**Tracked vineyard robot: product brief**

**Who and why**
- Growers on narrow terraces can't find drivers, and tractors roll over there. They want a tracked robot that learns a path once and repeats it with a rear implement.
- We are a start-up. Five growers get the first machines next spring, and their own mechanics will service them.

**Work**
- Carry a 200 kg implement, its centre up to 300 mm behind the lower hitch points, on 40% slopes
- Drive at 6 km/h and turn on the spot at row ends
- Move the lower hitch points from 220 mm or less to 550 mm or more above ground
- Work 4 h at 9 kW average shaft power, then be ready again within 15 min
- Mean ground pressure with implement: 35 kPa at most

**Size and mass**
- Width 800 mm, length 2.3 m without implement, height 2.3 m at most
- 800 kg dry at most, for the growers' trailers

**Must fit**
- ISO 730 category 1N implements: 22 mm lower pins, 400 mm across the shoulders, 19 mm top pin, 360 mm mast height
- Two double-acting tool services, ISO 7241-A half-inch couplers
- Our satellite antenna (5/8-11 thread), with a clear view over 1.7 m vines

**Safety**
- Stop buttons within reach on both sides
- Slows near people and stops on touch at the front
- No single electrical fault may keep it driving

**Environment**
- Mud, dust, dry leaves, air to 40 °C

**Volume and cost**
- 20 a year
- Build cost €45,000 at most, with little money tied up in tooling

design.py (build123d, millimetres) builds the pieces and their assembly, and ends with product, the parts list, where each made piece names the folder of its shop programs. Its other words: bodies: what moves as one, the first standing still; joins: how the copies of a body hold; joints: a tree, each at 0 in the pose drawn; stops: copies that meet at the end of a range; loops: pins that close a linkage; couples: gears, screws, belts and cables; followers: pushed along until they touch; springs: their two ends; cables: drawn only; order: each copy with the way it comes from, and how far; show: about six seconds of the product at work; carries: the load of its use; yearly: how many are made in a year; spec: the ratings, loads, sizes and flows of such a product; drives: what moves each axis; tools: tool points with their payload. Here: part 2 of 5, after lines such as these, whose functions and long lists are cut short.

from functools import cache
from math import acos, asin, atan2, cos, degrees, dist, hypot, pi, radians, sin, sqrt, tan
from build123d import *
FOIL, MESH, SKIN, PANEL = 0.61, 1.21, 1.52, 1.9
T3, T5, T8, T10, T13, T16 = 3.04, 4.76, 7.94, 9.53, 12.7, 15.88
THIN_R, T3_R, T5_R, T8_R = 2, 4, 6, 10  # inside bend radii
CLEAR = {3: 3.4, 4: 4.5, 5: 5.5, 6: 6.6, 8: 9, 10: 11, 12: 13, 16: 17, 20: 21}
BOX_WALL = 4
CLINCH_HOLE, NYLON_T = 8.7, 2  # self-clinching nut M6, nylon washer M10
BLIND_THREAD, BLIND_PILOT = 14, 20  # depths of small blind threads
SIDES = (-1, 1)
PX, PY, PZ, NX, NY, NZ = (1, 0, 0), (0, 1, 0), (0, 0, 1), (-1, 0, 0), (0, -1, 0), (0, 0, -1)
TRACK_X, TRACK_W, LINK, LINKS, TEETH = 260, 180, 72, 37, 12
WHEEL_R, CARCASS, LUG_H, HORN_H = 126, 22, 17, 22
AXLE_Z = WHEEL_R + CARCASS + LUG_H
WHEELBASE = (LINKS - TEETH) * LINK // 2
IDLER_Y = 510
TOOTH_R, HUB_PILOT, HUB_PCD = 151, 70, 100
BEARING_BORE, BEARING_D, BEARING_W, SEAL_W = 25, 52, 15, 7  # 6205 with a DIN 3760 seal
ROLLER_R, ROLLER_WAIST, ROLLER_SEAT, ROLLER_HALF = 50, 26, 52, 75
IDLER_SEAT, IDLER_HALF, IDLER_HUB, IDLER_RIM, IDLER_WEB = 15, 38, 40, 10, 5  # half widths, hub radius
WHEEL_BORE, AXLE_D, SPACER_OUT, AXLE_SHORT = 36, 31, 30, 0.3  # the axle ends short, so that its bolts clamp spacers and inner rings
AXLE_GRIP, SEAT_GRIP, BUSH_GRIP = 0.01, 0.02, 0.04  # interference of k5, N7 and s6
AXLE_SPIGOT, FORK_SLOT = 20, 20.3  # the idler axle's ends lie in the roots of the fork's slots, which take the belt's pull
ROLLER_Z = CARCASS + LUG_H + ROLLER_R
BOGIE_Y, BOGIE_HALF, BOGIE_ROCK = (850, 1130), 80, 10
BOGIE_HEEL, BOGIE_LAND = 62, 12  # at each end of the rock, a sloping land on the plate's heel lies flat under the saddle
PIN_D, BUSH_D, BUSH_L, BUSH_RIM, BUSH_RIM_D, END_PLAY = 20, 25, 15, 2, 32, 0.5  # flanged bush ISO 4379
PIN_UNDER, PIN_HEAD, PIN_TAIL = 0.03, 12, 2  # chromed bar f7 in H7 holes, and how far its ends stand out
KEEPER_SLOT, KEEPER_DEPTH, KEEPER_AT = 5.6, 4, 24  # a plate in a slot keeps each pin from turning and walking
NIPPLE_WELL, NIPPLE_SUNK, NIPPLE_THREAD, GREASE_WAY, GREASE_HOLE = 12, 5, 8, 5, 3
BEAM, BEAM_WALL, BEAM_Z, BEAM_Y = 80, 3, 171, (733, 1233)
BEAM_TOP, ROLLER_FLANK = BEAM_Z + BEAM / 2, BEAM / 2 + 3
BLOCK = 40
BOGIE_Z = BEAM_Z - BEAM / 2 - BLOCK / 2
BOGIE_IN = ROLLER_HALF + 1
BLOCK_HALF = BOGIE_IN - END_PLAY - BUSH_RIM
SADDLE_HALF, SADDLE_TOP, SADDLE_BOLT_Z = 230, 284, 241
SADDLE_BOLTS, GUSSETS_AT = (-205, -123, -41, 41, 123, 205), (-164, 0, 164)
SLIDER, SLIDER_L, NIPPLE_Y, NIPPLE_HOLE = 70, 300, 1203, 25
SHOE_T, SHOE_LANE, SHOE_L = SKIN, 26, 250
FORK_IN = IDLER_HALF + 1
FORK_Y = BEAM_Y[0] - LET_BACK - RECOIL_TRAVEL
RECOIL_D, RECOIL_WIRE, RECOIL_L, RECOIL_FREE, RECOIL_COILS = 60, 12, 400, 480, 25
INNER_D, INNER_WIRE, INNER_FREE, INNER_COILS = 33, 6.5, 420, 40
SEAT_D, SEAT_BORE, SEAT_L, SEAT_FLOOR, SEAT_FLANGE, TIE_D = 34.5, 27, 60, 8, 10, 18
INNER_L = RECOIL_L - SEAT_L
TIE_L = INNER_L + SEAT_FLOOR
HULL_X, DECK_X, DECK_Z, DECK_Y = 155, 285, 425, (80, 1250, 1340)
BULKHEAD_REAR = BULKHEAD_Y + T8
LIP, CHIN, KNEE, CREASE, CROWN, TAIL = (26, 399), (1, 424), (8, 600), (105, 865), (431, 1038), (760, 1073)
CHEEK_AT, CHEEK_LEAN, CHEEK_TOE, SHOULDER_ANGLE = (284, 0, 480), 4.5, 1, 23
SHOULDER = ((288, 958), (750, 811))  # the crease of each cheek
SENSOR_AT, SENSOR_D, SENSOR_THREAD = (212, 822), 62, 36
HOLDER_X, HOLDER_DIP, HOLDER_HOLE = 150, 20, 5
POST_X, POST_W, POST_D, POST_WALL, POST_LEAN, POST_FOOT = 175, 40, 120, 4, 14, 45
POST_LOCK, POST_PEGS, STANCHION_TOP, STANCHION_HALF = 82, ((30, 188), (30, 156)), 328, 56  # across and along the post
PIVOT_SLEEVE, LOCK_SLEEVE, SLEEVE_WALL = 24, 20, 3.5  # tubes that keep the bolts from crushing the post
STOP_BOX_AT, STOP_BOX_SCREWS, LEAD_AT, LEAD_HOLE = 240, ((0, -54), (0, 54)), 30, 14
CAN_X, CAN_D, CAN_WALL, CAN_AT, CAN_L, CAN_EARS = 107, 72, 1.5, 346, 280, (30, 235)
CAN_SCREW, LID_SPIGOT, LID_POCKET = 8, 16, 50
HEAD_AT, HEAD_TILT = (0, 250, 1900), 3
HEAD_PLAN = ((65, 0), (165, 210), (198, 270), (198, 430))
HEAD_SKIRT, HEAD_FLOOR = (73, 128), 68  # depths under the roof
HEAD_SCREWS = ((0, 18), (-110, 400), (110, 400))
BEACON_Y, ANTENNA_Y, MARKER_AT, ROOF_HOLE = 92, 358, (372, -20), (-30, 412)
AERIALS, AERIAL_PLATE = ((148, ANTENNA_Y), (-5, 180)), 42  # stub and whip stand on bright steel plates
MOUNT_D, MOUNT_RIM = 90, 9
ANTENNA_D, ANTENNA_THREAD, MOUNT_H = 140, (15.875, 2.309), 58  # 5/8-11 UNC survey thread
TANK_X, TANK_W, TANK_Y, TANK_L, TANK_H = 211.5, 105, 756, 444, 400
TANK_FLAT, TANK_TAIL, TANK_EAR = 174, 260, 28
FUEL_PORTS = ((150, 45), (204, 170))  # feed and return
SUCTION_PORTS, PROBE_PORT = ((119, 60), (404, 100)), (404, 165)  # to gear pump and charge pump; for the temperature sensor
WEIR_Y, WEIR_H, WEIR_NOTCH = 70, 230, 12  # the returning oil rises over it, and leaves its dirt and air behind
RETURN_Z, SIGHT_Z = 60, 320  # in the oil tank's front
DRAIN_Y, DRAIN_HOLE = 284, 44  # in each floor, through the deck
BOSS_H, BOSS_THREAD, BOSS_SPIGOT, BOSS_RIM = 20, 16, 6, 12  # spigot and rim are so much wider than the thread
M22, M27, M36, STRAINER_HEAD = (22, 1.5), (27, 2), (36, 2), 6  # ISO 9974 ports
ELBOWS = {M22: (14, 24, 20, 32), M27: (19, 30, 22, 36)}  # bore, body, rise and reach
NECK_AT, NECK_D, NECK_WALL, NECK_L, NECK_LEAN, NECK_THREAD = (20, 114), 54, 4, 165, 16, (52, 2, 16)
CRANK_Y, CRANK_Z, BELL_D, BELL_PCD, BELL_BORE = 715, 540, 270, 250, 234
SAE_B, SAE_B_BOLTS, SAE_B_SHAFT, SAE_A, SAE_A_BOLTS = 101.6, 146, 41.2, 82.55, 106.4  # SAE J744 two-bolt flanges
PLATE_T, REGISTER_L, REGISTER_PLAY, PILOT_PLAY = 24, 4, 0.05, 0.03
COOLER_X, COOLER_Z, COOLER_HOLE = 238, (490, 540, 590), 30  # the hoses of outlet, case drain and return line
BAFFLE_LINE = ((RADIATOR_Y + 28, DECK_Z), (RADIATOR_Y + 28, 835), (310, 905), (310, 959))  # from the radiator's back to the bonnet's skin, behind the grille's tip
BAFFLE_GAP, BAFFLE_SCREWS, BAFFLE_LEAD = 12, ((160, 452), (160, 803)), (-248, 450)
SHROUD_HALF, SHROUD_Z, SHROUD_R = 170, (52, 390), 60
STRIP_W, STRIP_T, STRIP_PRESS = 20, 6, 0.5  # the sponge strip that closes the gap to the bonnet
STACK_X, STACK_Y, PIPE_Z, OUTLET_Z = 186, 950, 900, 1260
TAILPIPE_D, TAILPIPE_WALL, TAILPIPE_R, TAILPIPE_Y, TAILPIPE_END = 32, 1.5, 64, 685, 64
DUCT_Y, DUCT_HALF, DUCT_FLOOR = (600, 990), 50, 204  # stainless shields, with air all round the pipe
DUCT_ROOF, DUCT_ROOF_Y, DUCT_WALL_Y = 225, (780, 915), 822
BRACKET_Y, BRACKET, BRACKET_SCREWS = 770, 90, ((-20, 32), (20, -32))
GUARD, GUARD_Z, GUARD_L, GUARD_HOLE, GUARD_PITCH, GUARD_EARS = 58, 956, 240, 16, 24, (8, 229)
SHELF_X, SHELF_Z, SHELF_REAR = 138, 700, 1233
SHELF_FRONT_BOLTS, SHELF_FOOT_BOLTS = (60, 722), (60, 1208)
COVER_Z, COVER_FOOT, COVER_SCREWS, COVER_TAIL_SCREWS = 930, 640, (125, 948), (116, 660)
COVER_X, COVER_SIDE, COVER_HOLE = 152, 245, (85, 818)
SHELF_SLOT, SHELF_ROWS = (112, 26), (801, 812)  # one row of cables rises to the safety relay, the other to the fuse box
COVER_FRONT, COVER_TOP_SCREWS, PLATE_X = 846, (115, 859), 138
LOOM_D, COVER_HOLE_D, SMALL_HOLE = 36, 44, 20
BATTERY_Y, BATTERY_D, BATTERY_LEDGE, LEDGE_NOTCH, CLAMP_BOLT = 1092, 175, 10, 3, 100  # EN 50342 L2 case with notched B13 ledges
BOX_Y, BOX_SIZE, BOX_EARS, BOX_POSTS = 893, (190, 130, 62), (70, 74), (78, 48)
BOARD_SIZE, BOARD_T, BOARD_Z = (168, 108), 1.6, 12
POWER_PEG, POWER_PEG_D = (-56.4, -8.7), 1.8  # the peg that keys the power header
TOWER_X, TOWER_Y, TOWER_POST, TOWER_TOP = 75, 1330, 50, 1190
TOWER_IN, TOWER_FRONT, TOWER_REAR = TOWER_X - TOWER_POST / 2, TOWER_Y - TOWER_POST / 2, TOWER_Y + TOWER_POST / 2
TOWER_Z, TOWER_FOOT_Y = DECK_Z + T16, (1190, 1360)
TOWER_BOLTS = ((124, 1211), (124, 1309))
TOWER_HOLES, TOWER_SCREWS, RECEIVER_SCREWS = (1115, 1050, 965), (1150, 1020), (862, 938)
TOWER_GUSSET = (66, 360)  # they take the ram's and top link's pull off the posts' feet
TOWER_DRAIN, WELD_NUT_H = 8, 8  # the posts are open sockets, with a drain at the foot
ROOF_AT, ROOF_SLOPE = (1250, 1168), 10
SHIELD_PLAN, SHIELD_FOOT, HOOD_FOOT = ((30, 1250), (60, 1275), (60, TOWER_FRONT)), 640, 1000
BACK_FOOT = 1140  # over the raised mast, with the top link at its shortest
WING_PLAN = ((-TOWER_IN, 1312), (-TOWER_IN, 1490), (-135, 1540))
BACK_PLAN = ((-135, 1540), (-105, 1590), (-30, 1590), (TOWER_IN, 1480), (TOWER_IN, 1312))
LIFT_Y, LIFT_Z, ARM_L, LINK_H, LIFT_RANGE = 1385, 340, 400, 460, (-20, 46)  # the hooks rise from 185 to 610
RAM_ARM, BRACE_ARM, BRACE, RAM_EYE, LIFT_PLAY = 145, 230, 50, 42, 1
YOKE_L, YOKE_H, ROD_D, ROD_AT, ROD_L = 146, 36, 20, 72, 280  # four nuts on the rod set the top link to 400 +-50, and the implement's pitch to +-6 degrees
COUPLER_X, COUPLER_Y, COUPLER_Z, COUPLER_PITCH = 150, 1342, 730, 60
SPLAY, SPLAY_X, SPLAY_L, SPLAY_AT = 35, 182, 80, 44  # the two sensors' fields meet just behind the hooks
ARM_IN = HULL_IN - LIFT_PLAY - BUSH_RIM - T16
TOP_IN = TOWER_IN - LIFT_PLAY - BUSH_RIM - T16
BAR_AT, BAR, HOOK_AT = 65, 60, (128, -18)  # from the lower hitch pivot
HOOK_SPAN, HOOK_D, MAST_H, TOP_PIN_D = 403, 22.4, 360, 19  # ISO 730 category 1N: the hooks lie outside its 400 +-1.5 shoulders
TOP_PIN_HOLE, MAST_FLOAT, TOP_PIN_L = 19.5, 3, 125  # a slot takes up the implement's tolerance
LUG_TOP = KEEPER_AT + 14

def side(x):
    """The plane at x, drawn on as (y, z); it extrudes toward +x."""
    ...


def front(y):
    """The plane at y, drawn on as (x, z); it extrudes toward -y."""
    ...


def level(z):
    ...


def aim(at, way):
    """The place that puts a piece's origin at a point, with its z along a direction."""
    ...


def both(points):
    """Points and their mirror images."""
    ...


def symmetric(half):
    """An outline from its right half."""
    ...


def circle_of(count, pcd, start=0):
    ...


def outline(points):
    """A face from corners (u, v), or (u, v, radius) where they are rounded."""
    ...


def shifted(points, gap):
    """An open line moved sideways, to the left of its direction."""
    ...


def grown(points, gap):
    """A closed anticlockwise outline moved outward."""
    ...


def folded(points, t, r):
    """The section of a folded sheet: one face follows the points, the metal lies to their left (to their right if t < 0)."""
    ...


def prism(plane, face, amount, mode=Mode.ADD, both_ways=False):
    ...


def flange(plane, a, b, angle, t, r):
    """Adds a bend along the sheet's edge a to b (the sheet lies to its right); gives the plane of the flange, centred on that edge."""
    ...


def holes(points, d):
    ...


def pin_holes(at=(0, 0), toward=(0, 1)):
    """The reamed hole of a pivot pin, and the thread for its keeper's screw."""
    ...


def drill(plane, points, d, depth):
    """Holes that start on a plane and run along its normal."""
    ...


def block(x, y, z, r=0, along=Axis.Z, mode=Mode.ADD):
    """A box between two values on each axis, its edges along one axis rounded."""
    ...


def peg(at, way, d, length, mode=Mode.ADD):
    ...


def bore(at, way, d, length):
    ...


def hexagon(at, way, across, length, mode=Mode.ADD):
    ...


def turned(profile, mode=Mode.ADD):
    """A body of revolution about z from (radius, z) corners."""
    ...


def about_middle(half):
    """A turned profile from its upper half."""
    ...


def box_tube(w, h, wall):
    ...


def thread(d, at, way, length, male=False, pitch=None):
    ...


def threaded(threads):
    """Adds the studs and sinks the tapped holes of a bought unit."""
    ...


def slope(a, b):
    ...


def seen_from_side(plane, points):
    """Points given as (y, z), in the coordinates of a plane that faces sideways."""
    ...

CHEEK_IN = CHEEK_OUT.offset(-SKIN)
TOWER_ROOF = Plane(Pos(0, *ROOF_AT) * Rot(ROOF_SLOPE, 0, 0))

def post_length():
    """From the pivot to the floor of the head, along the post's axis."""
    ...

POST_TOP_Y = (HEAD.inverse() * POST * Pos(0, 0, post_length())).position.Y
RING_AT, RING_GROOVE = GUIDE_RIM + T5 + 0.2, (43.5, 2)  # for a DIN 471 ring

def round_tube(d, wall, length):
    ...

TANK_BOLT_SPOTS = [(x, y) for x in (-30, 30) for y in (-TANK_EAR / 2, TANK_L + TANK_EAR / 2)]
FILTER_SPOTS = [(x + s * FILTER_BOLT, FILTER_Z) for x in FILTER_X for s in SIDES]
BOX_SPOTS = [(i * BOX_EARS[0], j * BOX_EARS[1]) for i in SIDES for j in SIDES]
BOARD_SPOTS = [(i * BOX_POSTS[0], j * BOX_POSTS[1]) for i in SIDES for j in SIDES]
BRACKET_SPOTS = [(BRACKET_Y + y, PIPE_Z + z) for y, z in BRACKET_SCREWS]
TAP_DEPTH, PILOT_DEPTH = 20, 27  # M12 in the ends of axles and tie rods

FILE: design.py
def tapped_end(half):
    """Half the profile of an M12 hole in the end of a pin, from the drill's point to the mouth."""
    return [(0, half - PILOT_DEPTH - 3), (5.1, half - PILOT_DEPTH), (5.1, half - TAP_DEPTH), (6, half - TAP_DEPTH), (6, half)]


def wheel_axle(seat, span, leg=0):
    """Between plates that stand span from its middle; with leg, a spigot runs on through a plate of that thickness."""
    r, shoulder, spigot = (BEARING_BORE + AXLE_GRIP) / 2, span - AXLE_SHORT, AXLE_SPIGOT / 2
    end = [(spigot - 0.5, shoulder + leg), (spigot, shoulder + leg - 0.5), (spigot, shoulder)] if leg else []
    with BuildPart() as axle:
        turned(about_middle([*tapped_end(shoulder + leg), *end, (r - 1, shoulder), (r, shoulder - 1), (r, seat), (AXLE_D / 2, seat)]))
    return axle.part


def make_roller_axle():
    return wheel_axle(ROLLER_SEAT, BOGIE_IN)


def make_idler_axle():
    return wheel_axle(IDLER_SEAT, FORK_IN, T10)


def make_wheel_spacer():
    """It takes the wheel's side thrust from the inner ring to the plate, and the seal runs on it."""
    r, inner, length = SPACER_OUT / 2, BEARING_BORE / 2 + 0.05, BOGIE_IN - ROLLER_SEAT - BEARING_W
    with BuildPart() as spacer:
        turned([(inner + 0.3, 0), (r - 0.3, 0), (r, 0.3), (r, length - 0.5), (r - 0.5, length), (inner + 0.3, length), (inner, length - 0.3), (inner, 0.3)])
    return spacer.part


def pivot_pin(half, feeds=()):
    """It passes through two lugs, whose outer faces are half from its middle; feeds are the stations of the grease holes, each fed from its nearer end."""
    r, well = (PIN_D - PIN_UNDER) / 2, NIPPLE_WELL / 2

    def end(s, reach):
        sunk, thread_end = reach - NIPPLE_SUNK, reach - NIPPLE_SUNK - NIPPLE_THREAD
        way = [corner for z in feeds if z * s > 0 for foot in [abs(z) - GREASE_HOLE]
               for corner in ((0, foot - 0.3 * GREASE_WAY), (GREASE_WAY / 2, foot), (GREASE_WAY / 2, thread_end), (3, thread_end), (3, sunk), (well, sunk), (well, reach))]
        return [(x, s * z) for x, z in (*(way or [(0, reach)]), (r - 1, reach), (r, reach - PIN_TAIL))]

    with BuildPart() as bar:
        turned([*end(-1, half + PIN_TAIL), *reversed(end(1, half + PIN_HEAD))])
        block((-PIN_D, PIN_D), (PIN_D / 2 - KEEPER_DEPTH, PIN_D), (half + (T5 - KEEPER_SLOT) / 2, half + (T5 + KEEPER_SLOT) / 2), mode=Mode.SUBTRACT)
        for z in feeds:
            bore((0, PIN_D, z), NY, GREASE_HOLE, 2 * PIN_D)
    return bar.part


def make_pin_keeper():
    with BuildPart() as keeper:
        with BuildSketch():
            add(outline(symmetric([(15, PIN_D / 2 - KEEPER_DEPTH + 0.1, 2), (15, 16, 8), (9, KEEPER_AT + 10, 8)])))
            holes([(0, KEEPER_AT)], CLEAR[8])
        extrude(amount=T5)
    return keeper.part


BOGIE_PIN = (BOGIE_IN + T8, (BUSH_L + 5 - BLOCK_HALF,))  # grease fills the block and purges both bushes past their dirt rings


def make_bogie_pin():
    return pivot_pin(*BOGIE_PIN)


def make_bogie_plate():
    rock, drop = radians(BOGIE_ROCK), BOGIE_Z - ROLLER_Z
    top = (BEAM_TOP - BOGIE_Z - BOGIE_HEEL * sin(rock)) / cos(rock)  # the heels meet the saddle
    heel = [(38, 38, 30), (BOGIE_HEEL, top), (BOGIE_HEEL - BOGIE_LAND * cos(rock), top + BOGIE_LAND * sin(rock))]
    with BuildPart() as plate:
        with BuildSketch(side(0)):
            add(outline(symmetric([(BOGIE_HALF + 24, -drop - 22, 20), (BOGIE_HALF + 24, -drop + 16, 24), *heel])))
            holes(both([(BOGIE_HALF, -drop)]), CLEAR[12])
            pin_holes(toward=(0, -1))
        extrude(amount=T8 / 2, both=True)
    return plate.part


def make_pivot_block():
    with BuildPart() as bar:
        Box(2 * BLOCK_HALF, BLOCK, BLOCK)
        bore((-BLOCK_HALF, 0, 0), PX, BUSH_D, 2 * BLOCK_HALF)
    return bar.part


def make_track_beam():
    with BuildPart() as beam:
        prism(front(BEAM_Y[1] - BEAM_Y[0]), box_tube(BEAM, BEAM, BEAM_WALL), BEAM_Y[1] - BEAM_Y[0])
        drill(side(-BEAM / 2), [(NIPPLE_Y - BEAM_Y[0], 0)], NIPPLE_HOLE, BEAM)
    return beam.part


def make_beam_end():
    with BuildPart() as plate:
        with BuildSketch(front(T10)):
            RectangleRounded(BEAM - 2, BEAM - 2, 8)
            holes([(0, 0)], CLEAR[12])
        extrude(amount=T10)
    return plate.part


def make_saddle():
    """Its origin lies on the hull's side, level with the top of the beam."""
    with BuildPart() as saddle:
        prism(front(0), folded([(0, SADDLE_TOP - BEAM_TOP), (0, 0), (TRACK_X - HULL_X + 26, 0)], T8, T8_R), SADDLE_HALF, both_ways=True)
        drill(side(0), [(y, SADDLE_BOLT_Z - BEAM_TOP) for y in SADDLE_BOLTS], CLEAR[12], T8)
    return saddle.part


def make_gusset():
    with BuildPart() as gusset:
        prism(front(0), outline([(0, 12), (12, 0), (105, 0), (105, 8), (10, 52), (0, 52)]), T8 / 2, both_ways=True)
    return gusset.part


def make_track_skid():
    """It stands on the saddle, astride the middle gusset, and carries the upper run between its horns."""
    top = AXLE_Z + WHEEL_R - 1 - BEAM_TOP - T8
    with BuildPart() as skid:
        prism(side(0), outline(symmetric([(60, top - 30, 10), (80, 0), (130, 0), (150, top - 22, 8), (110, top, 60)])), T16 / 2, both_ways=True)
    return skid.part


def make_fork_leg():
    """The belt presses the axle into the root of the slot; the bolt, at 45 N m on bare faces, only closes the stack."""
    reach, lift, r, root = FORK_Y - T13 - IDLER_Y, BEAM_Z - AXLE_Z, FORK_SLOT / 2, AXLE_SPIGOT / 2
    with BuildPart() as leg:
        with BuildSketch(side(0)):
            add(outline([(-26, -r, 3), (-26, -28, 12), (reach, lift - 34), (reach, lift + 34), (-26, 28, 12), (-26, r, 3), (root, r, r), (root, -r, r)]))
        extrude(amount=T10 / 2, both=True)
    return leg.part


def make_fork_base():
    with BuildPart() as base:
        with BuildSketch(front(0)):
            RectangleRounded(2 * (FORK_IN + T10 + 6), BEAM, 6)
            holes([(0, 0)], CLEAR[12])
        extrude(amount=T13)
    return base.part


def make_slider():
    with BuildPart() as tube:
        prism(front(SLIDER_L), box_tube(SLIDER, SLIDER, BOX_WALL), SLIDER_L)
    return tube.part


def make_slide_shoe():
    """Its origin lies on the slider's axis, at its rear end."""
    half, lane = SLIDER / 2, SHOE_LANE / 2
    with BuildPart() as shoe:
        prism(front(0), folded([(lane, half), (half, half), (half, lane)], SHOE_T, THIN_R), SHOE_L)
    return shoe.part


def make_recoil_spring():
    return round_tube(RECOIL_D, RECOIL_WIRE, RECOIL_L)


def make_inner_spring():
    return round_tube(INNER_D, INNER_WIRE, INNER_L)


def make_tie_rod():
    r, half = TIE_D / 2, TIE_L / 2
    with BuildPart() as rod:
        turned(about_middle([*tapped_end(half), (r - 0.5, half), (r, half - 0.5)]))
    return rod.part


def make_spring_seat():
    """The tie rod's washer bears on its floor and cages the springs; its nose takes the inner one, and its flange stands on the grease ram."""
    r, rim, room, hole = SEAT_D / 2, RECOIL_D / 2 + 1, SEAT_BORE / 2, TIE_D / 2 + 0.5
    with BuildPart() as seat:
        turned([(hole, -SEAT_L), (r - 1.5, -SEAT_L), (r, 1.5 - SEAT_L), (r, 0), (rim, 0), (rim, SEAT_FLANGE - 0.5), (rim - 0.5, SEAT_FLANGE), (room, SEAT_FLANGE), (room, SEAT_FLOOR - SEAT_L), (hole, SEAT_FLOOR - SEAT_L)])
        bore((0, 0, SEAT_FLANGE / 2), PY, 5, RECOIL_D)
    return seat.part


def make_sprocket():
    with BuildPart() as sprocket:
        with BuildSketch():
            Circle(WHEEL_R)
            with PolarLocations(0, TEETH, 180 / TEETH):
                add(outline(about_middle([(WHEEL_R - 6, 20.5), (WHEEL_R + 12, 15, 20), (TOOTH_R, 6, 4)])))
            holes([(0, 0)], HUB_PILOT + 0.3)
            holes(circle_of(6, HUB_PCD), CLEAR[12])
            holes(circle_of(6, 184, 30), 36)
        extrude(amount=T16 / 2, both=True)
    return sprocket.part


# ================================================================ power pack and tanks
def make_pump_plate():
    """Its register in the engine's bell and the pump's pilot bore are turned in one chucking, to centre the pump on the crank."""
    r, register, pilot = BELL_D / 2, (BELL_BORE - REGISTER_PLAY) / 2, (SAE_B + PILOT_PLAY) / 2
    with BuildPart() as plate:
        turned([(pilot, -REGISTER_L), (register - 1, -REGISTER_L), (register, 1 - REGISTER_L), (register, 0), (r - 0.5, 0), (r, 0.5), (r, PLATE_T - 1), (r - 1, PLATE_T), (pilot + 1, PLATE_T), (pilot, PLATE_T - 1)])
        drill(level(-REGISTER_L), circle_of(2, SAE_B_BOLTS), 12, REGISTER_L + PLATE_T)
        drill(level(0), circle_of(6, BELL_PCD, 30), CLEAR[8], PLATE_T)
    return plate.part


def bonnet_half(y, z):
    """From the middle to the inside of a cheek."""
    return CHEEK_IN.from_local_coords(seen_from_side(CHEEK_IN, [(y, z)])[0]).X


def bonnet_section(gap):
    """The bonnet's inside along the baffle, less a gap, as (x, z); its shoulders cut the upper corners."""
    y = BAFFLE_LINE[-1][0] - STRIP_T
    top = CREASE[1] + (y - CREASE[0]) * tan(radians(slope(CREASE, CROWN))) - SKIN / cos(radians(slope(CREASE, CROWN)))
    crease = SHOULDER[0][1] + (y - SHOULDER[0][0]) * tan(radians(slope(*SHOULDER)))
    half = [(bonnet_half(*p), p[1]) for p in (*BAFFLE_LINE[:2], (y, crease))]
    half += [(half[-1][0] - (top - crease) * tan(radians(SHOULDER_ANGLE + CHEEK_LEAN)), top), (0, top)]
    inner = shifted(half if gap < 0 else half[:2] + half[3:], gap)[:-1]
    return outline(symmetric([(inner[0][0], DECK_Z), *inner[1:]]))


def make_air_baffle():
    """The whole grille lies ahead of it, so that the fan cannot draw its own hot air back round the radiator."""
    near, far = BAFFLE_LINE[0][0], BAFFLE_LINE[-1][0]
    with BuildPart() as baffle:
        prism(side(0), folded(BAFFLE_LINE, -PANEL, THIN_R), 300, both_ways=True)
        prism(front(far + PANEL), bonnet_section(BAFFLE_GAP), far + PANEL - near, Mode.INTERSECT)
        with BuildSketch(front(near + PANEL)):
            with Locations((0, DECK_Z + sum(SHROUD_Z) / 2)):
                RectangleRounded(2 * SHROUD_HALF + 1, SHROUD_Z[1] - SHROUD_Z[0] + 1, SHROUD_R)
            for spots, d in ((both(BAFFLE_SCREWS), CLEAR[6]), ([(COOLER_X, z) for z in COOLER_Z], COOLER_HOLE), ([BAFFLE_LEAD], SMALL_HOLE)):
                with Locations(*spots):
                    Circle(d / 2)
        extrude(amount=PANEL, mode=Mode.SUBTRACT)
    return baffle.part


def make_baffle_strip():
    foot, knee, heel, (far, top) = BAFFLE_LINE
    with BuildPart() as strip:
        prism(side(0), folded([foot, (*knee, THIN_R + PANEL), heel, (far, top + STRIP_W)], STRIP_T, THIN_R), 300, both_ways=True)
        prism(front(far), bonnet_section(-STRIP_PRESS), far, Mode.INTERSECT)
        prism(front(far), bonnet_section(STRIP_W), far, Mode.SUBTRACT)
    return strip.part


def make_tailpipe():
    """Its origin lies under the stack."""
    start, rise = TAILPIPE_Y - STACK_Y, OUTLET_Z - PIPE_Z
    with BuildPart() as pipe:
        with BuildLine(Plane.YZ) as path:
            FilletPolyline((start, 0), (0, 0), (0, rise), (TAILPIPE_R + TAILPIPE_END, rise), radius=TAILPIPE_R)
        with BuildSketch(front(start)):
            Circle(TAILPIPE_D / 2)
            Circle(TAILPIPE_D / 2 - TAILPIPE_WALL, mode=Mode.SUBTRACT)
        sweep(path=path.wire())
    return pipe.part


def make_heat_shield():
    """Its wall stands between the exhaust and the oil filter, hoses and cover; its floor lies over the oil tank."""
    top, floor = PIPE_Z + DUCT_HALF, PIPE_Z - DUCT_HALF
    with BuildPart() as shield:
        prism(front(DUCT_Y[1]), folded([(HULL_X, top), (HULL_X, floor), (DUCT_FLOOR, floor)], SKIN, THIN_R), DUCT_Y[1] - DUCT_Y[0])
        drill(side(HULL_X), BRACKET_SPOTS, CLEAR[8], SKIN)
    return shield.part

def make_filler_shield():
    """Its roof and leaning wall shut the pipe off from the oil filler, and shed what is spilt."""
    roof, (near, far), lean = level(PIPE_Z + DUCT_HALF - SKIN), DUCT_ROOF_Y, radians(NECK_LEAN)
    half = (far - DUCT_WALL_Y) / 2
    with BuildPart() as shield:
        prism(roof, outline([(HULL_X + SKIN, near), (DUCT_ROOF, near, 6), (DUCT_ROOF, far), (HULL_X + SKIN, far)]), SKIN)
        wall = flange(roof, (DUCT_ROOF, far), (DUCT_ROOF, DUCT_WALL_Y), -90 - NECK_LEAN, SKIN, THIN_R)
        drop, tail = (wall.origin.Z - SKIN * sin(lean) - (PIPE_Z - DUCT_HALF + SKIN)) / cos(lean), far - DUCT_Y[1] - half
        prism(wall, outline([(half, 0), (half, drop), (tail, drop), (tail, 0, 6)]), SKIN)
    return shield.part


def make_stack_bracket():
    """Its origin lies on the heat shield, level with the pipe."""
    half, axis = BRACKET / 2, STACK_X - HULL_X - SKIN
    with BuildPart() as bracket:
        prism(level(0), folded([(axis + 26, -half), (0, -half), (0, half), (axis + 26, half)], -T3, T3_R), half, both_ways=True)
        prism(front(0), outline(about_middle([(-1, half), (12, half), (axis + 25, 18, 14)])), BRACKET, Mode.INTERSECT, both_ways=True)
        drill(front(half), [(axis, 0)], TAILPIPE_D + 0.3, BRACKET)
        drill(side(0), BRACKET_SCREWS, CLEAR[8], T3)
    return bracket.part


def make_stack_guard():
    """One half of the six-sided heat guard."""
    plan, rows = circle_of(6, GUARD / cos(pi / 6), -90)[:4], GUARD_L // GUARD_PITCH
    with BuildPart() as guard:
        prism(level(0), folded([(1, plan[0][1] + 0.6), *plan[1:3], (1, plan[3][1] - 0.6)], SKIN, THIN_R), GUARD_L)
        for angle, stations in ((-60, range(1, rows)), (0, [k + 0.5 for k in range(1, rows - 1)]), (60, range(1, rows))):
            drill(Plane(Rot(0, 0, angle) * side(0).location), [(0, k * GUARD_PITCH) for k in stations], GUARD_HOLE, GUARD)
    return guard.part


def make_guard_ear():
    with BuildPart() as ear:
        with BuildSketch():
            add(outline(about_middle([(8, 8), (GUARD / 2 - SKIN, 8)])))
            holes([(0, 0)], TAILPIPE_D + 0.1)
        extrude(amount=T3)
    return ear.part


TANK_LINE = [(0, 0), (0, TANK_H), (TANK_FLAT, TANK_H), (TANK_L, TANK_TAIL), (TANK_L, 0)]


def tank_shell(s, ports=()):
    with BuildPart() as shell:
        prism(side(0), folded(TANK_LINE, -PANEL, THIN_R), TANK_W / 2 - PANEL, both_ways=True)
        drill(level(TANK_H - PANEL), [(s * NECK_AT[0], NECK_AT[1])], NECK_D - 2 * NECK_WALL, PANEL)
        for z in ports:
            drill(front(PANEL), [(0, z)], boss_hole(M22), PANEL)
    return shell.part


def boss_hole(port):
    return port[0] + BOSS_SPIGOT + 0.3


def make_fuel_tank_shell():
    return tank_shell(-1)


def make_oil_tank_shell():
    return tank_shell(1, (RETURN_Z, SIGHT_Z))


def tank_wall(*ports):
    with BuildPart() as wall:
        with BuildSketch(side(0)):
            add(outline([TANK_LINE[0], *((*p, THIN_R + PANEL) for p in TANK_LINE[1:-1]), TANK_LINE[-1]]))
            for spots, size in ports:
                holes(spots, boss_hole(size))
        extrude(amount=PANEL / 2, both=True)
    return wall.part


def make_tank_outer_wall():
    return tank_wall()


def make_fuel_port_wall():
    return tank_wall((FUEL_PORTS, M22))


def make_oil_port_wall():
    return tank_wall((SUCTION_PORTS, M36), ([PROBE_PORT], M22))


def make_tank_weir():
    half = TANK_W / 2 - PANEL
    with BuildPart() as weir:
        prism(front(0), outline(symmetric([(half - WEIR_NOTCH, 0), (half, WEIR_NOTCH), (half, WEIR_H)])), PANEL)
    return weir.part


def make_tank_floor():
    with BuildPart() as floor:
        with BuildSketch():
            add(outline(symmetric([(TANK_W / 2 + 2, -TANK_EAR, 6), (TANK_W / 2 + 2, TANK_L + TANK_EAR, 6)])))
            holes(TANK_BOLT_SPOTS, CLEAR[8])
            holes([(0, DRAIN_Y)], boss_hole(M22))
        extrude(amount=-T5)
    return floor.part


def port_boss(d, pitch):
    r, spigot, core = (d + BOSS_RIM) / 2, (d + BOSS_SPIGOT) / 2, (d - pitch) / 2
    with BuildPart() as boss:
        turned([(core, -4), (spigot - 0.5, -4), (spigot, -3.5), (spigot, 0), (r, 0), (r, BOSS_H - 0.5), (r - 0.5, BOSS_H), (d / 2, BOSS_H), (d / 2, BOSS_H - BOSS_THREAD), (core, BOSS_H - BOSS_THREAD)])
    return boss.part


def make_hose_boss():
    return port_boss(*M22)


def make_suction_boss():
    return port_boss(*M36)


def make_filler_neck():
    d, pitch, length = NECK_THREAD
    r, inner = NECK_D / 2, NECK_D / 2 - NECK_WALL
    with BuildPart() as neck:
        turned([(inner, -20), (r, -20), (r, NECK_L - length - 4), (d / 2, NECK_L - length - 4), (d / 2, NECK_L - 1), (d / 2 - 1, NECK_L), (inner, NECK_L)])
        split(bisect_by=Plane(origin=(0, 0, 0), z_dir=(-sin(radians(NECK_LEAN)), 0, cos(radians(NECK_LEAN)))), keep=Keep.TOP)
    return neck.part


# ================================================================ equipment bay
def make_shelf():
    near, far, inset = BULKHEAD_REAR + T3 + T3_R, SHELF_REAR - T3 - T3_R, T3 + T3_R
    top, edge = level(SHELF_Z - T3), SHELF_X - inset
    with BuildPart() as shelf:
        with BuildSketch(top):
            add(outline(symmetric([(edge, near), (edge, far)])))
            holes(both([SHELF_FOOT_BOLTS]), 22)
            with Locations((0, sum(SHELF_ROWS) / 2)):
                RectangleRounded(*SHELF_SLOT, 6, mode=Mode.SUBTRACT)
            holes([(0, BATTERY_Y + e * CLAMP_BOLT) for e in SIDES], CLEAR[8])
            holes([(x, BOX_Y + y) for x, y in BOX_SPOTS], CLINCH_HOLE)
        extrude(amount=T3)
        with BuildSketch(flange(top, (edge, near), (-edge, near), 90, T3, T3_R)):
            add(outline(symmetric([(edge, 0), (edge, 34, 6)])))
            holes(both([(SHELF_FRONT_BOLTS[0], SHELF_FRONT_BOLTS[1] - SHELF_Z - T3_R)]), CLEAR[8])
        extrude(amount=T3)
        for s in SIDES:
            half = (far - near) / 2 - 45
            ends = [(s * edge, far - 45), (s * edge, near + 45)][::s]
            prism(flange(top, *ends, -90, T3, T3_R), outline(symmetric([(half, 0), (half, 18, 6)])), T3)
        root, leg = SHELF_Z - inset, flange(top, (-edge, far), (edge, far), -90, T3, T3_R)
        drop = root - TOWER_Z - inset
        with BuildSketch(leg):
            add(outline(symmetric([(edge, 0), (edge, 80), (100, 160), (100, drop)])))
            holes(both([(COVER_TAIL_SCREWS[0], root - COVER_TAIL_SCREWS[1])]), CLINCH_HOLE)
            with Locations((0, 150)):
                RectangleRounded(110, 110, 20, mode=Mode.SUBTRACT)
        extrude(amount=T3)
        with BuildSketch(flange(leg, (-100, drop), (100, drop), -90, T3, T3_R)):
            add(outline(symmetric([(100, 0), (100, 32, 6)])))
            holes(both([(SHELF_FOOT_BOLTS[0], far - SHELF_FOOT_BOLTS[1])]), CLEAR[8])
        extrude(amount=T3)
    return shelf.part


def make_cable_plate():
    """It stays on the bulkhead with the cables, so that the cover lifts straight off: no cable crosses it."""
    top, near = level(COVER_Z - SKIN - T3), BULKHEAD_REAR + T3 + T3_R
    root = COVER_Z - SKIN + T3_R
    with BuildPart() as plate:
        with BuildSketch(top):
            add(outline(symmetric([(PLATE_X, near), (PLATE_X, COVER_TOP_SCREWS[1] + 13, 5)])))
            holes(both([COVER_HOLE]), COVER_HOLE_D)
            holes(both([COVER_TOP_SCREWS]), CLINCH_HOLE)
        extrude(amount=T3)
        with BuildSketch(flange(top, (PLATE_X, near), (-PLATE_X, near), 90, T3, T3_R)):
            add(outline(symmetric([(PLATE_X, 0), (PLATE_X, 32, 5)])))
            holes(both([(COVER_SCREWS[0], COVER_SCREWS[1] - root)]), CLEAR[6])
            holes([(-x, z - root) for x, z in FILTER_SPOTS], CLEAR[8])
        extrude(amount=T3)
    return plate.part


def make_rear_cover():
    with BuildPart() as cover:
        prism(front(SHELF_REAR), folded(symmetric([(COVER_X, COVER_Z), (COVER_X, COVER_Z - COVER_SIDE)][::-1]), SKIN, THIN_R), SHELF_REAR - COVER_FRONT)
        drill(level(COVER_Z - SKIN), both([COVER_TOP_SCREWS]), CLEAR[6], SKIN)
    return cover.part


def make_cover_back():
    with BuildPart() as back:
        with BuildSketch(front(SHELF_REAR + SKIN)):
            add(outline(symmetric([(COVER_X, COVER_FOOT), (COVER_X, COVER_Z, SKIN + THIN_R)])))
            holes(both([COVER_TAIL_SCREWS]), CLEAR[6])
            with Locations(*((x, z) for x in (-120, 120) for z in range(740, 841, 20))):
                SlotOverall(44, 8, mode=Mode.SUBTRACT)
        extrude(amount=SKIN)
    return back.part


CLAMP_W, CLAMP_H, CLAMP_BACK, CLAMP_LIP, CLAMP_NOSE = 40, 18, 11, 6, CLAMP_BOLT - BATTERY_D / 2 + LEDGE_NOTCH


def make_battery_clamp():
    with BuildPart() as clamp:
        prism(side(0), outline([(CLAMP_BACK, 0), (CLAMP_BACK, CLAMP_H), (-CLAMP_NOSE - CLAMP_LIP, CLAMP_H), (-CLAMP_NOSE - CLAMP_LIP, BATTERY_LEDGE), (-CLAMP_NOSE, BATTERY_LEDGE), (-CLAMP_NOSE, 0)]), CLAMP_W / 2, both_ways=True)
        bore((0, 0, 0), PZ, CLEAR[8], CLAMP_H)
    return clamp.part


def make_clamp_pad():
    with BuildPart() as pad:
        with BuildSketch():
            RectangleRounded(CLAMP_W, 26, 4)
            holes([(0, 0)], 8)
        extrude(amount=-T8)
    return pad.part


def make_control_board():
    with BuildPart() as board:
        with BuildSketch():
            Rectangle(*BOARD_SIZE)
            holes(BOARD_SPOTS, 3.2)
            holes([POWER_PEG], POWER_PEG_D)
        extrude(amount=BOARD_T)
    return board.part


# ================================================================ tower
def make_tower_foot():
    with BuildPart() as foot:
        with BuildSketch(level(DECK_Z)):
            add(outline(symmetric([(150, TOWER_FOOT_Y[0], 10), (150, TOWER_FOOT_Y[1] + 4, 10)])))
            holes(both(TOWER_BOLTS), CLEAR[12])
            holes(both([SHELF_FOOT_BOLTS]), 8)
        extrude(amount=T16)
    return foot.part


def make_tower_post():
    half = TOWER_POST / 2
    with BuildPart() as post:
        prism(level(0), box_tube(TOWER_POST, TOWER_POST, BOX_WALL), TOWER_TOP - TOWER_Z)
        drill(front(BOX_WALL - half), [(0, z - TOWER_Z) for z in TOWER_HOLES], CLEAR[12], BOX_WALL)
        drill(front(BOX_WALL - half), [(0, z - TOWER_Z) for z in RECEIVER_SCREWS], 4, BOX_WALL)
        drill(side(-half), [(0, z - TOWER_Z) for z in TOWER_SCREWS], CLEAR[10], TOWER_POST)
        drill(front(half), [(0, 10)], TOWER_DRAIN, BOX_WALL)
    return post.part


def make_tower_lug():
    back = TOWER_REAR - LIFT_Y
    with BuildPart() as lug:
        with BuildSketch(side(0)):
            add(outline([(back, -70), (26, -22, 24), (26, LUG_TOP - 8, 20), (back, 64)]))
            pin_holes()
        extrude(amount=T10 / 2, both=True)
    return lug.part


def make_tower_gusset():
    reach, high = TOWER_GUSSET
    with BuildPart() as gusset:
        prism(side(0), outline([(-reach, 0), (-8, 0), (0, 8), (0, high), (-8, high), (-reach, 40)]), T13 / 2, both_ways=True)
    return gusset.part


def splay_place(s):
    """On the leaning wing of a coupler bracket, with z pointing out."""
    turn = radians(SPLAY)
    return aim((s * (SPLAY_X + SPLAY_AT * cos(turn)), COUPLER_Y - SPLAY_AT * sin(turn), COUPLER_Z), (s * sin(turn), cos(turn), 0))


def make_coupler_bracket():
    """The right one, with its origin on the robot's middle; turned over, it is the left one."""
    turn, root, half = radians(SPLAY), TOWER_X + TOWER_POST / 2, COUPLER_PITCH / 2 + 26
    with BuildPart() as bracket:
        prism(level(0), folded([(root, 0), (SPLAY_X, 0), (SPLAY_X + SPLAY_L * cos(turn), -SPLAY_L * sin(turn))], -T5, T5_R), half, both_ways=True)
        drill(front(0), [(COUPLER_X, s * COUPLER_PITCH / 2) for s in SIDES], 22.5, T5)
        drill(Plane(Pos(0, -COUPLER_Y, -COUPLER_Z) * splay_place(1)).offset(-T5), [(0, 0)], SENSOR_THREAD + 0.5, T5)
    return bracket.part


def tower_wall(plan, foot):
    with BuildPart() as wall:
        prism(level(foot), folded(plan, -SKIN, THIN_R), 700)
        split(bisect_by=TOWER_ROOF.offset(-SKIN), keep=Keep.BOTTOM)
    return wall.part


def make_tower_shield():
    return tower_wall(symmetric(SHIELD_PLAN[::-1]), SHIELD_FOOT)


def make_tower_wing():
    return tower_wall(WING_PLAN, HOOD_FOOT)


def make_tower_back():
    start = Vector(BACK_PLAN[0]) + (Vector(BACK_PLAN[1]) - Vector(BACK_PLAN[0])).normalized() * 1.7
    return tower_wall([tuple(start)[:2], *BACK_PLAN[1:]], BACK_FOOT)


def make_tower_roof():
    neck, notch = TOWER_IN - 0.3, TOWER_FRONT - 0.3
    nose = [*SHIELD_PLAN[:2], (SHIELD_PLAN[2][0], notch), (neck, notch)]
    plan = [*nose, (neck, BACK_PLAN[3][1]), *BACK_PLAN[2::-1], (-neck, WING_PLAN[1][1]), *((-x, y) for x, y in reversed(nose))]
    with BuildPart() as roof:
        prism(TOWER_ROOF, outline([(x, (y - ROOF_AT[0]) / cos(radians(ROOF_SLOPE))) for x, y in plan]), -SKIN)
    return roof.part


# ================================================================ lift; links lie along y from their front pivot
def make_lift_arm():
    with BuildPart() as arm:
        with BuildSketch(side(0)):
            add(outline(about_middle([(-27, 26, 24), (BRACE_ARM - 20, 42, 300), (ARM_L + 27, 26, 24)])))
            holes([(0, 0), (ARM_L, 0)], BUSH_D)
            with Locations((RAM_ARM + KEEPER_AT / 2, 0)):  # the way to the ram's pin and its keeper's screw
                SlotCenterToCenter(KEEPER_AT, PIN_D + 6, mode=Mode.SUBTRACT)
        extrude(amount=T16 / 2, both=True)
    return arm.part


def make_lift_brace():
    with BuildPart() as tube:
        prism(side(0), box_tube(BRACE, BRACE, BOX_WALL), ARM_IN, both_ways=True)
    return tube.part


def make_ram_lug():
    with BuildPart() as lug:
        with BuildSketch(side(0)):
            add(outline(about_middle([(-22, 22, 20), (BRACE_ARM - BRACE / 2 - RAM_ARM, 22)])))
            pin_holes(toward=(1, 0))
        extrude(amount=T10 / 2, both=True)
    return lug.part


def make_top_link():
    """One cheek of either yoke."""
    with BuildPart() as link:
        with BuildSketch(side(0)):
            add(outline(about_middle([(-23, 23, 22), (30, 23, 100), (60, YOKE_H / 2 + 2, 100), (YOKE_L + 5, YOKE_H / 2 + 2, 5)])))
            holes([(0, 0)], BUSH_D)
        extrude(amount=T16 / 2, both=True)
    return link.part


def make_yoke_block():
    with BuildPart() as bar:
        with BuildSketch(front(YOKE_L)):
            Rectangle(2 * TOP_IN, YOKE_H)
            holes([(0, 0)], CLEAR[ROD_D])
        extrude(amount=T16)
    return bar.part


LIFT_PIN = (HULL_X, [s * (ARM_IN + T16 / 2) for s in SIDES])
TOP_PIN = (TOWER_IN + T10, [s * (TOP_IN + T16 / 2) for s in SIDES])
RAM_PIN = (RAM_EYE / 2 + T10, [])  # the ram's eyes have nipples of their own


def make_lift_pin():
    return pivot_pin(*LIFT_PIN)


def make_top_pin():
    return pivot_pin(*TOP_PIN)


def make_ram_pin():
    return pivot_pin(*RAM_PIN)


def make_hitch_bar():
    with BuildPart() as tube:
        prism(side(0), box_tube(BAR, BAR, BOX_WALL), HOOK_SPAN / 2, both_ways=True)
    return tube.part


def make_hitch_lug():
    near = BAR_AT - BAR / 2
    with BuildPart() as lug:
        with BuildSketch(side(0)):
            add(outline([(-25, -25, 23), (near, -24), (near, 24), (14, LUG_TOP, 12), (-25, LUG_TOP, 23)]))
            pin_holes()
        extrude(amount=T10 / 2, both=True)
    return lug.part


def make_hitch_hook():
    """The top pin, on the same rigid frame, keeps the implement down in the hooks."""
    (y, z), r = HOOK_AT, HOOK_D / 2
    with BuildPart() as hook:
        prism(side(0), outline([(26, -40, 6), (y + 20, z - 44, 40), (y + 36, z + 10, 40), (y + 36, z + 50, 5), (y + r + 10, z + 50, 4), (y + r, z + 30, 10), (y + r, z - r, r - 0.01), (y - r, z - r, r - 0.01),
                                (y - r, 40, 10), (26, 40, 6)]), T13 / 2, both_ways=True)
    return hook.part


def make_hitch_mast():
    y, z, near, far = HOOK_AT[0], HOOK_AT[1] + MAST_H, BAR_AT - BAR / 2, BAR_AT + BAR / 2
    with BuildPart() as mast:
        with BuildSketch(side(0)):
            add(outline([(near, BAR / 2), (far, BAR / 2), (far, z - 80, 60), (y + 27, z - 24, 24), (y + 27, z + 24, 24), (20, LINK_H + LUG_TOP, 20), (-26, LINK_H + LUG_TOP, 20), (-26, LINK_H - 20, 24), (near, z, 60)]))
            pin_holes((0, LINK_H))
            with Locations((y, z)):
                SlotCenterToCenter(2 * MAST_FLOAT, TOP_PIN_HOLE, 90, mode=Mode.SUBTRACT)
        extrude(amount=T10 / 2, both=True)
    return mast.part


# ================================================================ arch
def make_arch_post():
    """Its origin is the pivot bolt."""
    top = post_length()
    with BuildPart() as post:
        prism(level(-POST_FOOT), box_tube(POST_W, POST_D, POST_WALL), POST_FOOT + top + 20)
        split(bisect_by=Plane(Pos(0, 0, top) * Rot(HEAD_TILT - POST_LEAN, 0, 0)), keep=Keep.BOTTOM)
        for spots, d in (([(0, 0)], PIVOT_SLEEVE), ([(0, POST_LOCK)], LOCK_SLEEVE), (POST_PEGS, CLEAR[8]), ([(0, STOP_BOX_AT + LEAD_AT)], LEAD_HOLE), ([(y, STOP_BOX_AT + z) for y, z in STOP_BOX_SCREWS], 4)):
            drill(side(-POST_W / 2), spots, d, POST_W)
    return post.part


def make_pivot_sleeve():
    return round_tube(PIVOT_SLEEVE, SLEEVE_WALL, POST_W)


def make_lock_sleeve():
    return round_tube(LOCK_SLEEVE, SLEEVE_WALL, POST_W)


def make_head_floor():
    plan = grown(symmetric(HEAD_PLAN), -PANEL - 0.6)
    with BuildPart() as floor:
        with BuildSketch(level(-HEAD_FLOOR)):
            add(outline([(*p, 3) for p in plan]))
            holes(HEAD_SCREWS, CLEAR[6])
            holes([(x, BEACON_Y) for x in (-30, 30)], CLEAR[5])
            holes([(0, BEACON_Y)], 12)
            with Locations(*both([(POST_X - 2, POST_TOP_Y)])):
                SlotOverall(76, 24, 90, mode=Mode.SUBTRACT)
        extrude(amount=T5)
    return floor.part


def make_head_front():
    with BuildPart() as face:
        prism(front(PANEL), outline(symmetric([(HEAD_PLAN[0][0], -HEAD_SKIRT[0]), (HEAD_PLAN[0][0], -PANEL)])), PANEL)
    return face.part


def make_right_head_side():
    depth, (near, far) = HEAD_PLAN[-1][1], HEAD_SKIRT
    start = Vector(HEAD_PLAN[0]) + (Vector(HEAD_PLAN[1]) - Vector(HEAD_PLAN[0])).normalized() * 1.72
    with BuildPart() as wall:
        prism(level(-far - 5), folded([tuple(start)[:2], *HEAD_PLAN[1:]], PANEL, THIN_R), far + 5 - PANEL)
        split(bisect_by=Plane(origin=(0, 0, -near), z_dir=(0, far - near, depth)), keep=Keep.TOP)
        drill(side(0), [MARKER_AT], 10.5, 200)
    return wall.part


def make_left_head_side():
    with BuildPart() as wall:
        add(mirror(make_right_head_side(), Plane.YZ, mode=Mode.PRIVATE))
    return wall.part


def make_head_back():
    (x, y), = HEAD_PLAN[-1:]
    with BuildPart() as back:
        prism(front(y), outline(symmetric([(x - PANEL, -HEAD_FLOOR - 8), (x - PANEL, -PANEL)])), PANEL)
    return back.part


def make_head_roof():
    with BuildPart() as roof:
        with BuildSketch(level(-PANEL)):
            add(outline(symmetric([(*p, THIN_R + PANEL) for p in HEAD_PLAN[:-1]] + [HEAD_PLAN[-1]])))
            holes([(0, ANTENNA_Y)], CLEAR[8])
            holes([ROOF_HOLE], SMALL_HOLE)
        extrude(amount=PANEL)
    return roof.part


STANDOFF_D, STANDOFF_L = 14, HEAD_FLOOR - T5 - PANEL


def blind_thread(d, pilot):
    """Half the profile of a tapped hole in the face at z = 0, from the drill's point to the mouth."""
    return [(0, BLIND_PILOT + 0.3 * pilot), (pilot / 2, BLIND_PILOT), (pilot / 2, BLIND_THREAD), (d / 2, BLIND_THREAD), (d / 2, 0)]


def make_head_standoff():
    with BuildPart() as standoff:
        turned([*blind_thread(6, 5), (STANDOFF_D / 2 - 0.5, 0), (STANDOFF_D / 2, 0.5), (STANDOFF_D / 2, STANDOFF_L), (0, STANDOFF_L)])
    return standoff.part


def make_aerial_plate():
    with BuildPart() as plate:
        with BuildSketch():
            RectangleRounded(AERIAL_PLATE, AERIAL_PLATE, 5)
        extrude(amount=SKIN)
    return plate.part


def make_antenna_mount():
    r = ANTENNA_THREAD[0] / 2
    with BuildPart() as mount:
        turned([*blind_thread(8, 6.8), (MOUNT_D / 2 - 0.5, 0), (MOUNT_D / 2, 0.5), (MOUNT_D / 2, MOUNT_RIM), (22, 15), (16, 26), (10, 28), (10, MOUNT_H), (r, MOUNT_H), (r, MOUNT_H + 16), (r - 1.5, MOUNT_H + 17.5), (0, MOUNT_H + 17.5)])
    return mount.part


def make_canister():
    with BuildPart() as tube:
        with BuildSketch():
            Circle(CAN_D / 2)
            Circle(CAN_D / 2 - CAN_WALL, mode=Mode.SUBTRACT)
        extrude(amount=CAN_L)
        bore((0, 0, CAN_L - CAN_SCREW), NX, CLEAR[4], CAN_D)
    return tube.part


def make_canister_floor():
    with BuildPart() as floor:
        with BuildSketch():
            Circle(CAN_D / 2 - 0.5)
            holes([(0, 0)], 4)
        extrude(amount=-SKIN)
    return floor.part


def make_canister_lid():
    r, spigot = CAN_D / 2, CAN_D / 2 - CAN_WALL - 0.25
    with BuildPart() as lid:
        turned([(LID_POCKET / 2, 0), (LID_POCKET / 2, -LID_SPIGOT), (spigot - 1, -LID_SPIGOT), (spigot, 1 - LID_SPIGOT), (spigot, 0), (r, 0), (r, 3), (r - 1, 4), (0, 4), (0, 0)])
        bore((0, 0, -CAN_SCREW), NX, 4, CAN_D)
    return lid.part


def make_canister_ear():
    with BuildPart() as ear:
        with BuildSketch():
            add(outline([(20, -16), (POST_X - POST_W / 2 - CAN_X, -16), (POST_X - POST_W / 2 - CAN_X, 16), (20, 16)]))
            holes([(0, 0)], CAN_D + 0.2)
        extrude(amount=T5)
    return ear.part


# ================================================================ standard parts
@cache
def hex_bolt(d, length):
    across, high = {6: (10, 4), 8: (13, 5.3), 10: (16, 6.4), 12: (18, 7.5), 16: (24, 10)}[d]
    with BuildPart() as bolt:
        hexagon((0, 0, 0), PZ, across, high)
        turned([(0, 0), (across, 0), (across / 2, high), (0, high)], Mode.INTERSECT)
        peg((0, 0, 0), NZ, d, length)
    return bolt.part


@cache
def cap_screw(d, length):
    head, key = {3: (5.5, 2.5), 4: (7, 3), 5: (8.5, 4), 6: (10, 5), 8: (13, 6), 10: (16, 8)}[d]
    with BuildPart() as screw:
        turned([(0, -length), (d / 2, -length), (d / 2, 0), (head / 2, 0), (head / 2, d * 0.9), (head / 2 - d * 0.1, d), (0, d)])
        hexagon((0, 0, d), NZ, key, d * 0.55, Mode.SUBTRACT)
    return screw.part


@cache
def button_screw(d, length):
    head, high, key = {4: (7.6, 2.2, 2.5), 5: (9.5, 2.75, 3), 6: (10.5, 3.3, 4)}[d]
    with BuildPart() as screw:
        turned([(0, -length), (d / 2, -length), (d / 2, 0), (head / 2, 0), (head / 2, high * 0.3), (key * 0.7, high), (0, high)])
        hexagon((0, 0, high), NZ, key, high * 0.6, Mode.SUBTRACT)
    return screw.part


@cache
def nut(d, across, high, collar=0):
    with BuildPart() as body:
        hexagon((0, 0, 0), PZ, across, high)
        if collar:
            turned([(0, high), (across * 0.47, high), (across * 0.4, high + collar), (0, high + collar)])
        bore((0, 0, 0), PZ, d, high + collar)
    return body.part


def lock_nut(d):
    return nut(d, *{6: (10, 5.2, 1.8), 8: (13, 6.8, 2.4), 10: (16, 8.4, 3), 12: (18, 10.8, 3.6), 16: (24, 14.8, 4.8)}[d])


def make_set_screw():
    with BuildPart() as screw:
        turned([(0, -16), (2, -16), (2.5, -15.5), (2.5, 0), (0, 0)])
        hexagon((0, 0, 0), NZ, 2.5, 3, Mode.SUBTRACT)
    return screw.part


def make_link_rod():
    with BuildPart() as rod:
        peg((0, 0, 0), NZ, ROD_D, ROD_L)
    return rod.part


def make_clinch_nut():
    with BuildPart() as clinch:
        turned([(3, -0.9), (CLINCH_HOLE / 2, -0.9), (CLINCH_HOLE / 2, 0), (5.5, 0), (5.5, 4), (3, 4)])
    return clinch.part


def port_thread(size, at=(0, 0, 0), way=NZ, male=False):
    return thread(size[0], at, way, 13 if male else 15, male, size[1])


WELD_NUT, PLUG_THREAD, SUCTION_THREAD = [thread(10, (0, 0, 0), PZ, WELD_NUT_H)], [port_thread(M22, male=True)], [port_thread(M27, male=True)]
NIPPLE_STUD = [thread(6, (0, 0, 0), NZ, 5.5, True)]


def make_drain_plug():
    with BuildPart() as plug:
        peg((0, 0, 0), PZ, 27, 4)
        threaded(PLUG_THREAD)
        hexagon((0, 0, 4), NZ, 10, 8, Mode.SUBTRACT)
    return plug.part


def make_sight_glass():
    with BuildPart() as glass:
        hexagon((0, 0, 0), PZ, 27, 8)
        threaded(PLUG_THREAD)
        bore((0, 0, 8), NZ, 18, 2)
    return glass.part


PROBE_L = 30


def make_oil_probe():
    with BuildPart() as probe:
        hexagon((0, 0, 0), PZ, 27, 8)
        peg((0, 0, 0), PZ, 16, PROBE_L)
        peg((0, 0, 0), NZ, 8, 45)
        threaded(PLUG_THREAD)
    return probe.part


STRAINER_THREADS = [port_thread(M36, male=True), port_thread(M27, (0, 0, STRAINER_HEAD))]


def make_strainer():
    """It screws in from outside; the gauze over its windows is left off"""
    with BuildPart() as strainer:
        hexagon((0, 0, 0), PZ, 41, STRAINER_HEAD)
        peg((0, 0, 0), NZ, 32, 100)
        threaded(STRAINER_THREADS)
        bore((0, 0, 0), NZ, 25, 98)
        for x, y in ((7, 20), (20, 7)):
            block((-x, x), (-y, y), (-94, -28), mode=Mode.SUBTRACT)
    return strainer.part


def make_drain_valve():
    """Its cap comes off from below, and the drain hose's nipple opens it."""
    with BuildPart() as valve:
        hexagon((0, 0, 0), PZ, 30, 4)
        peg((0, 0, 4), PZ, 24, 4)
        hexagon((0, 0, 8), NZ, 8, 3, Mode.SUBTRACT)
        threaded(PANEL_NECK)
    return valve.part


def elbow(size):
    """An adjustable stud elbow; its hose leaves along y."""
    passage, body, rise, reach = ELBOWS[size]
    with BuildPart() as fitting:
        hexagon((0, 0, 0), PZ, size[0] + 5, 6)
        block((-body / 2, body / 2), (-body / 2, body / 2), (6, rise + body / 2), 4)
        peg((0, 0, rise), PY, body - 2, reach)
        threaded([port_thread(size, male=True)])
        bore((0, 0, -BOSS_THREAD), PZ, passage + 0.4, BOSS_THREAD + rise + passage / 2 + 1)
        bore((0, 0, rise), PY, passage, reach)
    return fitting.part


def make_grease_nipple():
    with BuildPart() as nipple:
        hexagon((0, 0, 0), PZ, 7, 3)
        turned([(0, 3), (2.4, 3), (2.4, 6), (3.25, 7.5), (2.2, 10), (0, 10)])
        threaded(NIPPLE_STUD)
    return nipple.part


def make_dirt_ring():
    with BuildPart() as seal:
        Torus(BUSH_RIM_D / 2 + 1.5, 1.5)
    return seal.part


CLIP_WIRE, CLIP_GRIP = 4, 0.1


def make_hitch_pin():
    """It hangs from its head, along -z."""
    r, end = TOP_PIN_D / 2, -TOP_PIN_L - 16
    with BuildPart() as bar:
        turned([(0, end), (r - 3, end), (r, end + 6), (r, 0), (14, 0), (14, 7), (12, 9), (0, 9)])
        bore((0, TOP_PIN_D, -TOP_PIN_L), NY, CLIP_WIRE + 0.5, 2 * TOP_PIN_D)
    return bar.part


def make_pin_clip():
    """Its origin lies on the hitch pin's axis: the straight leg goes through that pin, and the bent one grips it."""
    flank, waist, tip = radians(40), 5.5, -24
    crest = ((TOP_PIN_D + CLIP_WIRE) / 2 - CLIP_GRIP) / cos(flank)
    half = (crest - waist) / tan(flank)
    with BuildPart() as clip:
        with BuildLine() as path:
            FilletPolyline((0, tip), (0, 62), (20, 62), (20, 38), (waist, half), (crest, 0), (waist, -half), (13, tip), radius=(9, 9, 9, 4, 6, 4))
        with BuildSketch(front(tip)):
            Circle(CLIP_WIRE / 2)
        sweep(path=path.wire())
    return clip.part

def make_cable_clip():
    with BuildPart() as clip:
        block((-5, 5), (-9, 9), (0, 2), 2)
        block((-2, 2), (-4, 4), (2, 10), 2, Axis.X)
        bore((-5, 0, 6), PX, 4.2, 10)
    return clip.part


def make_lead_holder():
    """It is buttoned through the chin; its eye carries the sensors' leads."""
    with BuildPart() as holder:
        turned([(0, 2), (3, 1.6), (4, 0), (HOLDER_HOLE / 2, 0), (HOLDER_HOLE / 2, -SKIN), (4, -SKIN - 0.15), (4, -4), (0, -4)])
        peg((-3, 0, -10), PX, 14, 6)
        bore((-3, 0, -10), PX, 10.5, 6)
    return holder.part


def make_post_plug():
    r = CLEAR[12] / 2
    with BuildPart() as plug:
        turned([(0, 3), (6, 2.4), (9, 0), (r, 0), (r, -BOX_WALL), (r + 0.8, -BOX_WALL), (r - 1, -BOX_WALL - 3), (0, -BOX_WALL - 3)])
    return plug.part


def ring(inside, outside, width):
    with BuildPart() as body:
        turned([(inside / 2, 0), (outside / 2, 0), (outside / 2, width), (inside / 2, width)])
    return body.part


def make_guide_ring():
    """DIN 471 ring as it sits in its groove: open between two lugs with plier holes."""
    r = RING_GROOVE[0] / 2
    with BuildPart() as clip:
        with BuildSketch():
            with Locations((0, -1)):
                Circle(r + 3.8)
            with Locations((0, r + 2)):
                RectangleRounded(18, 8, 2)
                Rectangle(5, 10, mode=Mode.SUBTRACT)
            Circle(r, mode=Mode.SUBTRACT)
            holes(both([(5.8, r + 3)]), 2.5)
        extrude(amount=1.75)
    return clip.part


def grommet(hole, wall):
    """It stands on the outer face of its wall."""
    r, lip = hole / 2, 1.8
    with BuildPart() as body:
        turned([(r - 2, lip), (r + 2, lip, 1), (r + 2, 0), (r, 0), (r, -wall), (r + 1, -wall), (r - 0.5, -wall - lip), (r - 2, -wall - lip)])
    return body.part


def make_bush():
    r, inner, rim = (BUSH_D + BUSH_GRIP) / 2, PIN_D / 2 + 0.025, BUSH_RIM_D / 2
    with BuildPart() as bush:
        turned([(inner, -BUSH_RIM), (rim, -BUSH_RIM), (rim, 0), (r, 0), (r, BUSH_L - 0.5), (r - 0.5, BUSH_L), (inner, BUSH_L), (inner, 9.5), (inner + 0.8, 8), (inner, 6.5)])
    return bush.part


def make_gland():
    with BuildPart() as gland:
        hexagon((0, 0, 0), PZ, 19, 3.5)
        turned([(0, -8), (8, -8), (8, 7), (10.6, 7), (10.6, 19), (7.6, 25), (0, 25)])
        bore((0, 0, -8), PZ, 10, 33)
    return gland.part


WELD_STUD = [thread(6, (0, 0, 0.8), PZ, 9.2, male=True)]


def make_weld_stud():
    with BuildPart() as stud:
        peg((0, 0, 0), PZ, 7.5, 0.8)
        threaded(WELD_STUD)
    return stud.part


# ================================================================ bought units: running gear
def link_places():
    """One place for each link and each gap between links, with z pointing out of the belt."""
    run, wrap, places = 2 * WHEELBASE // LINK, TEETH, []
    for y, way, start in ((0, 1, 180), (WHEELBASE, -1, 0)):
        places += [Pos(0, y + way * k * LINK / 2) * Rot(start, 0, 0) for k in range(run)]
        places += [Pos(0, WHEELBASE - y) * Rot(start + 180 * k / wrap, 0, 0) for k in range(wrap)]
    return places[run % 2::2], places[1 - run % 2::2]
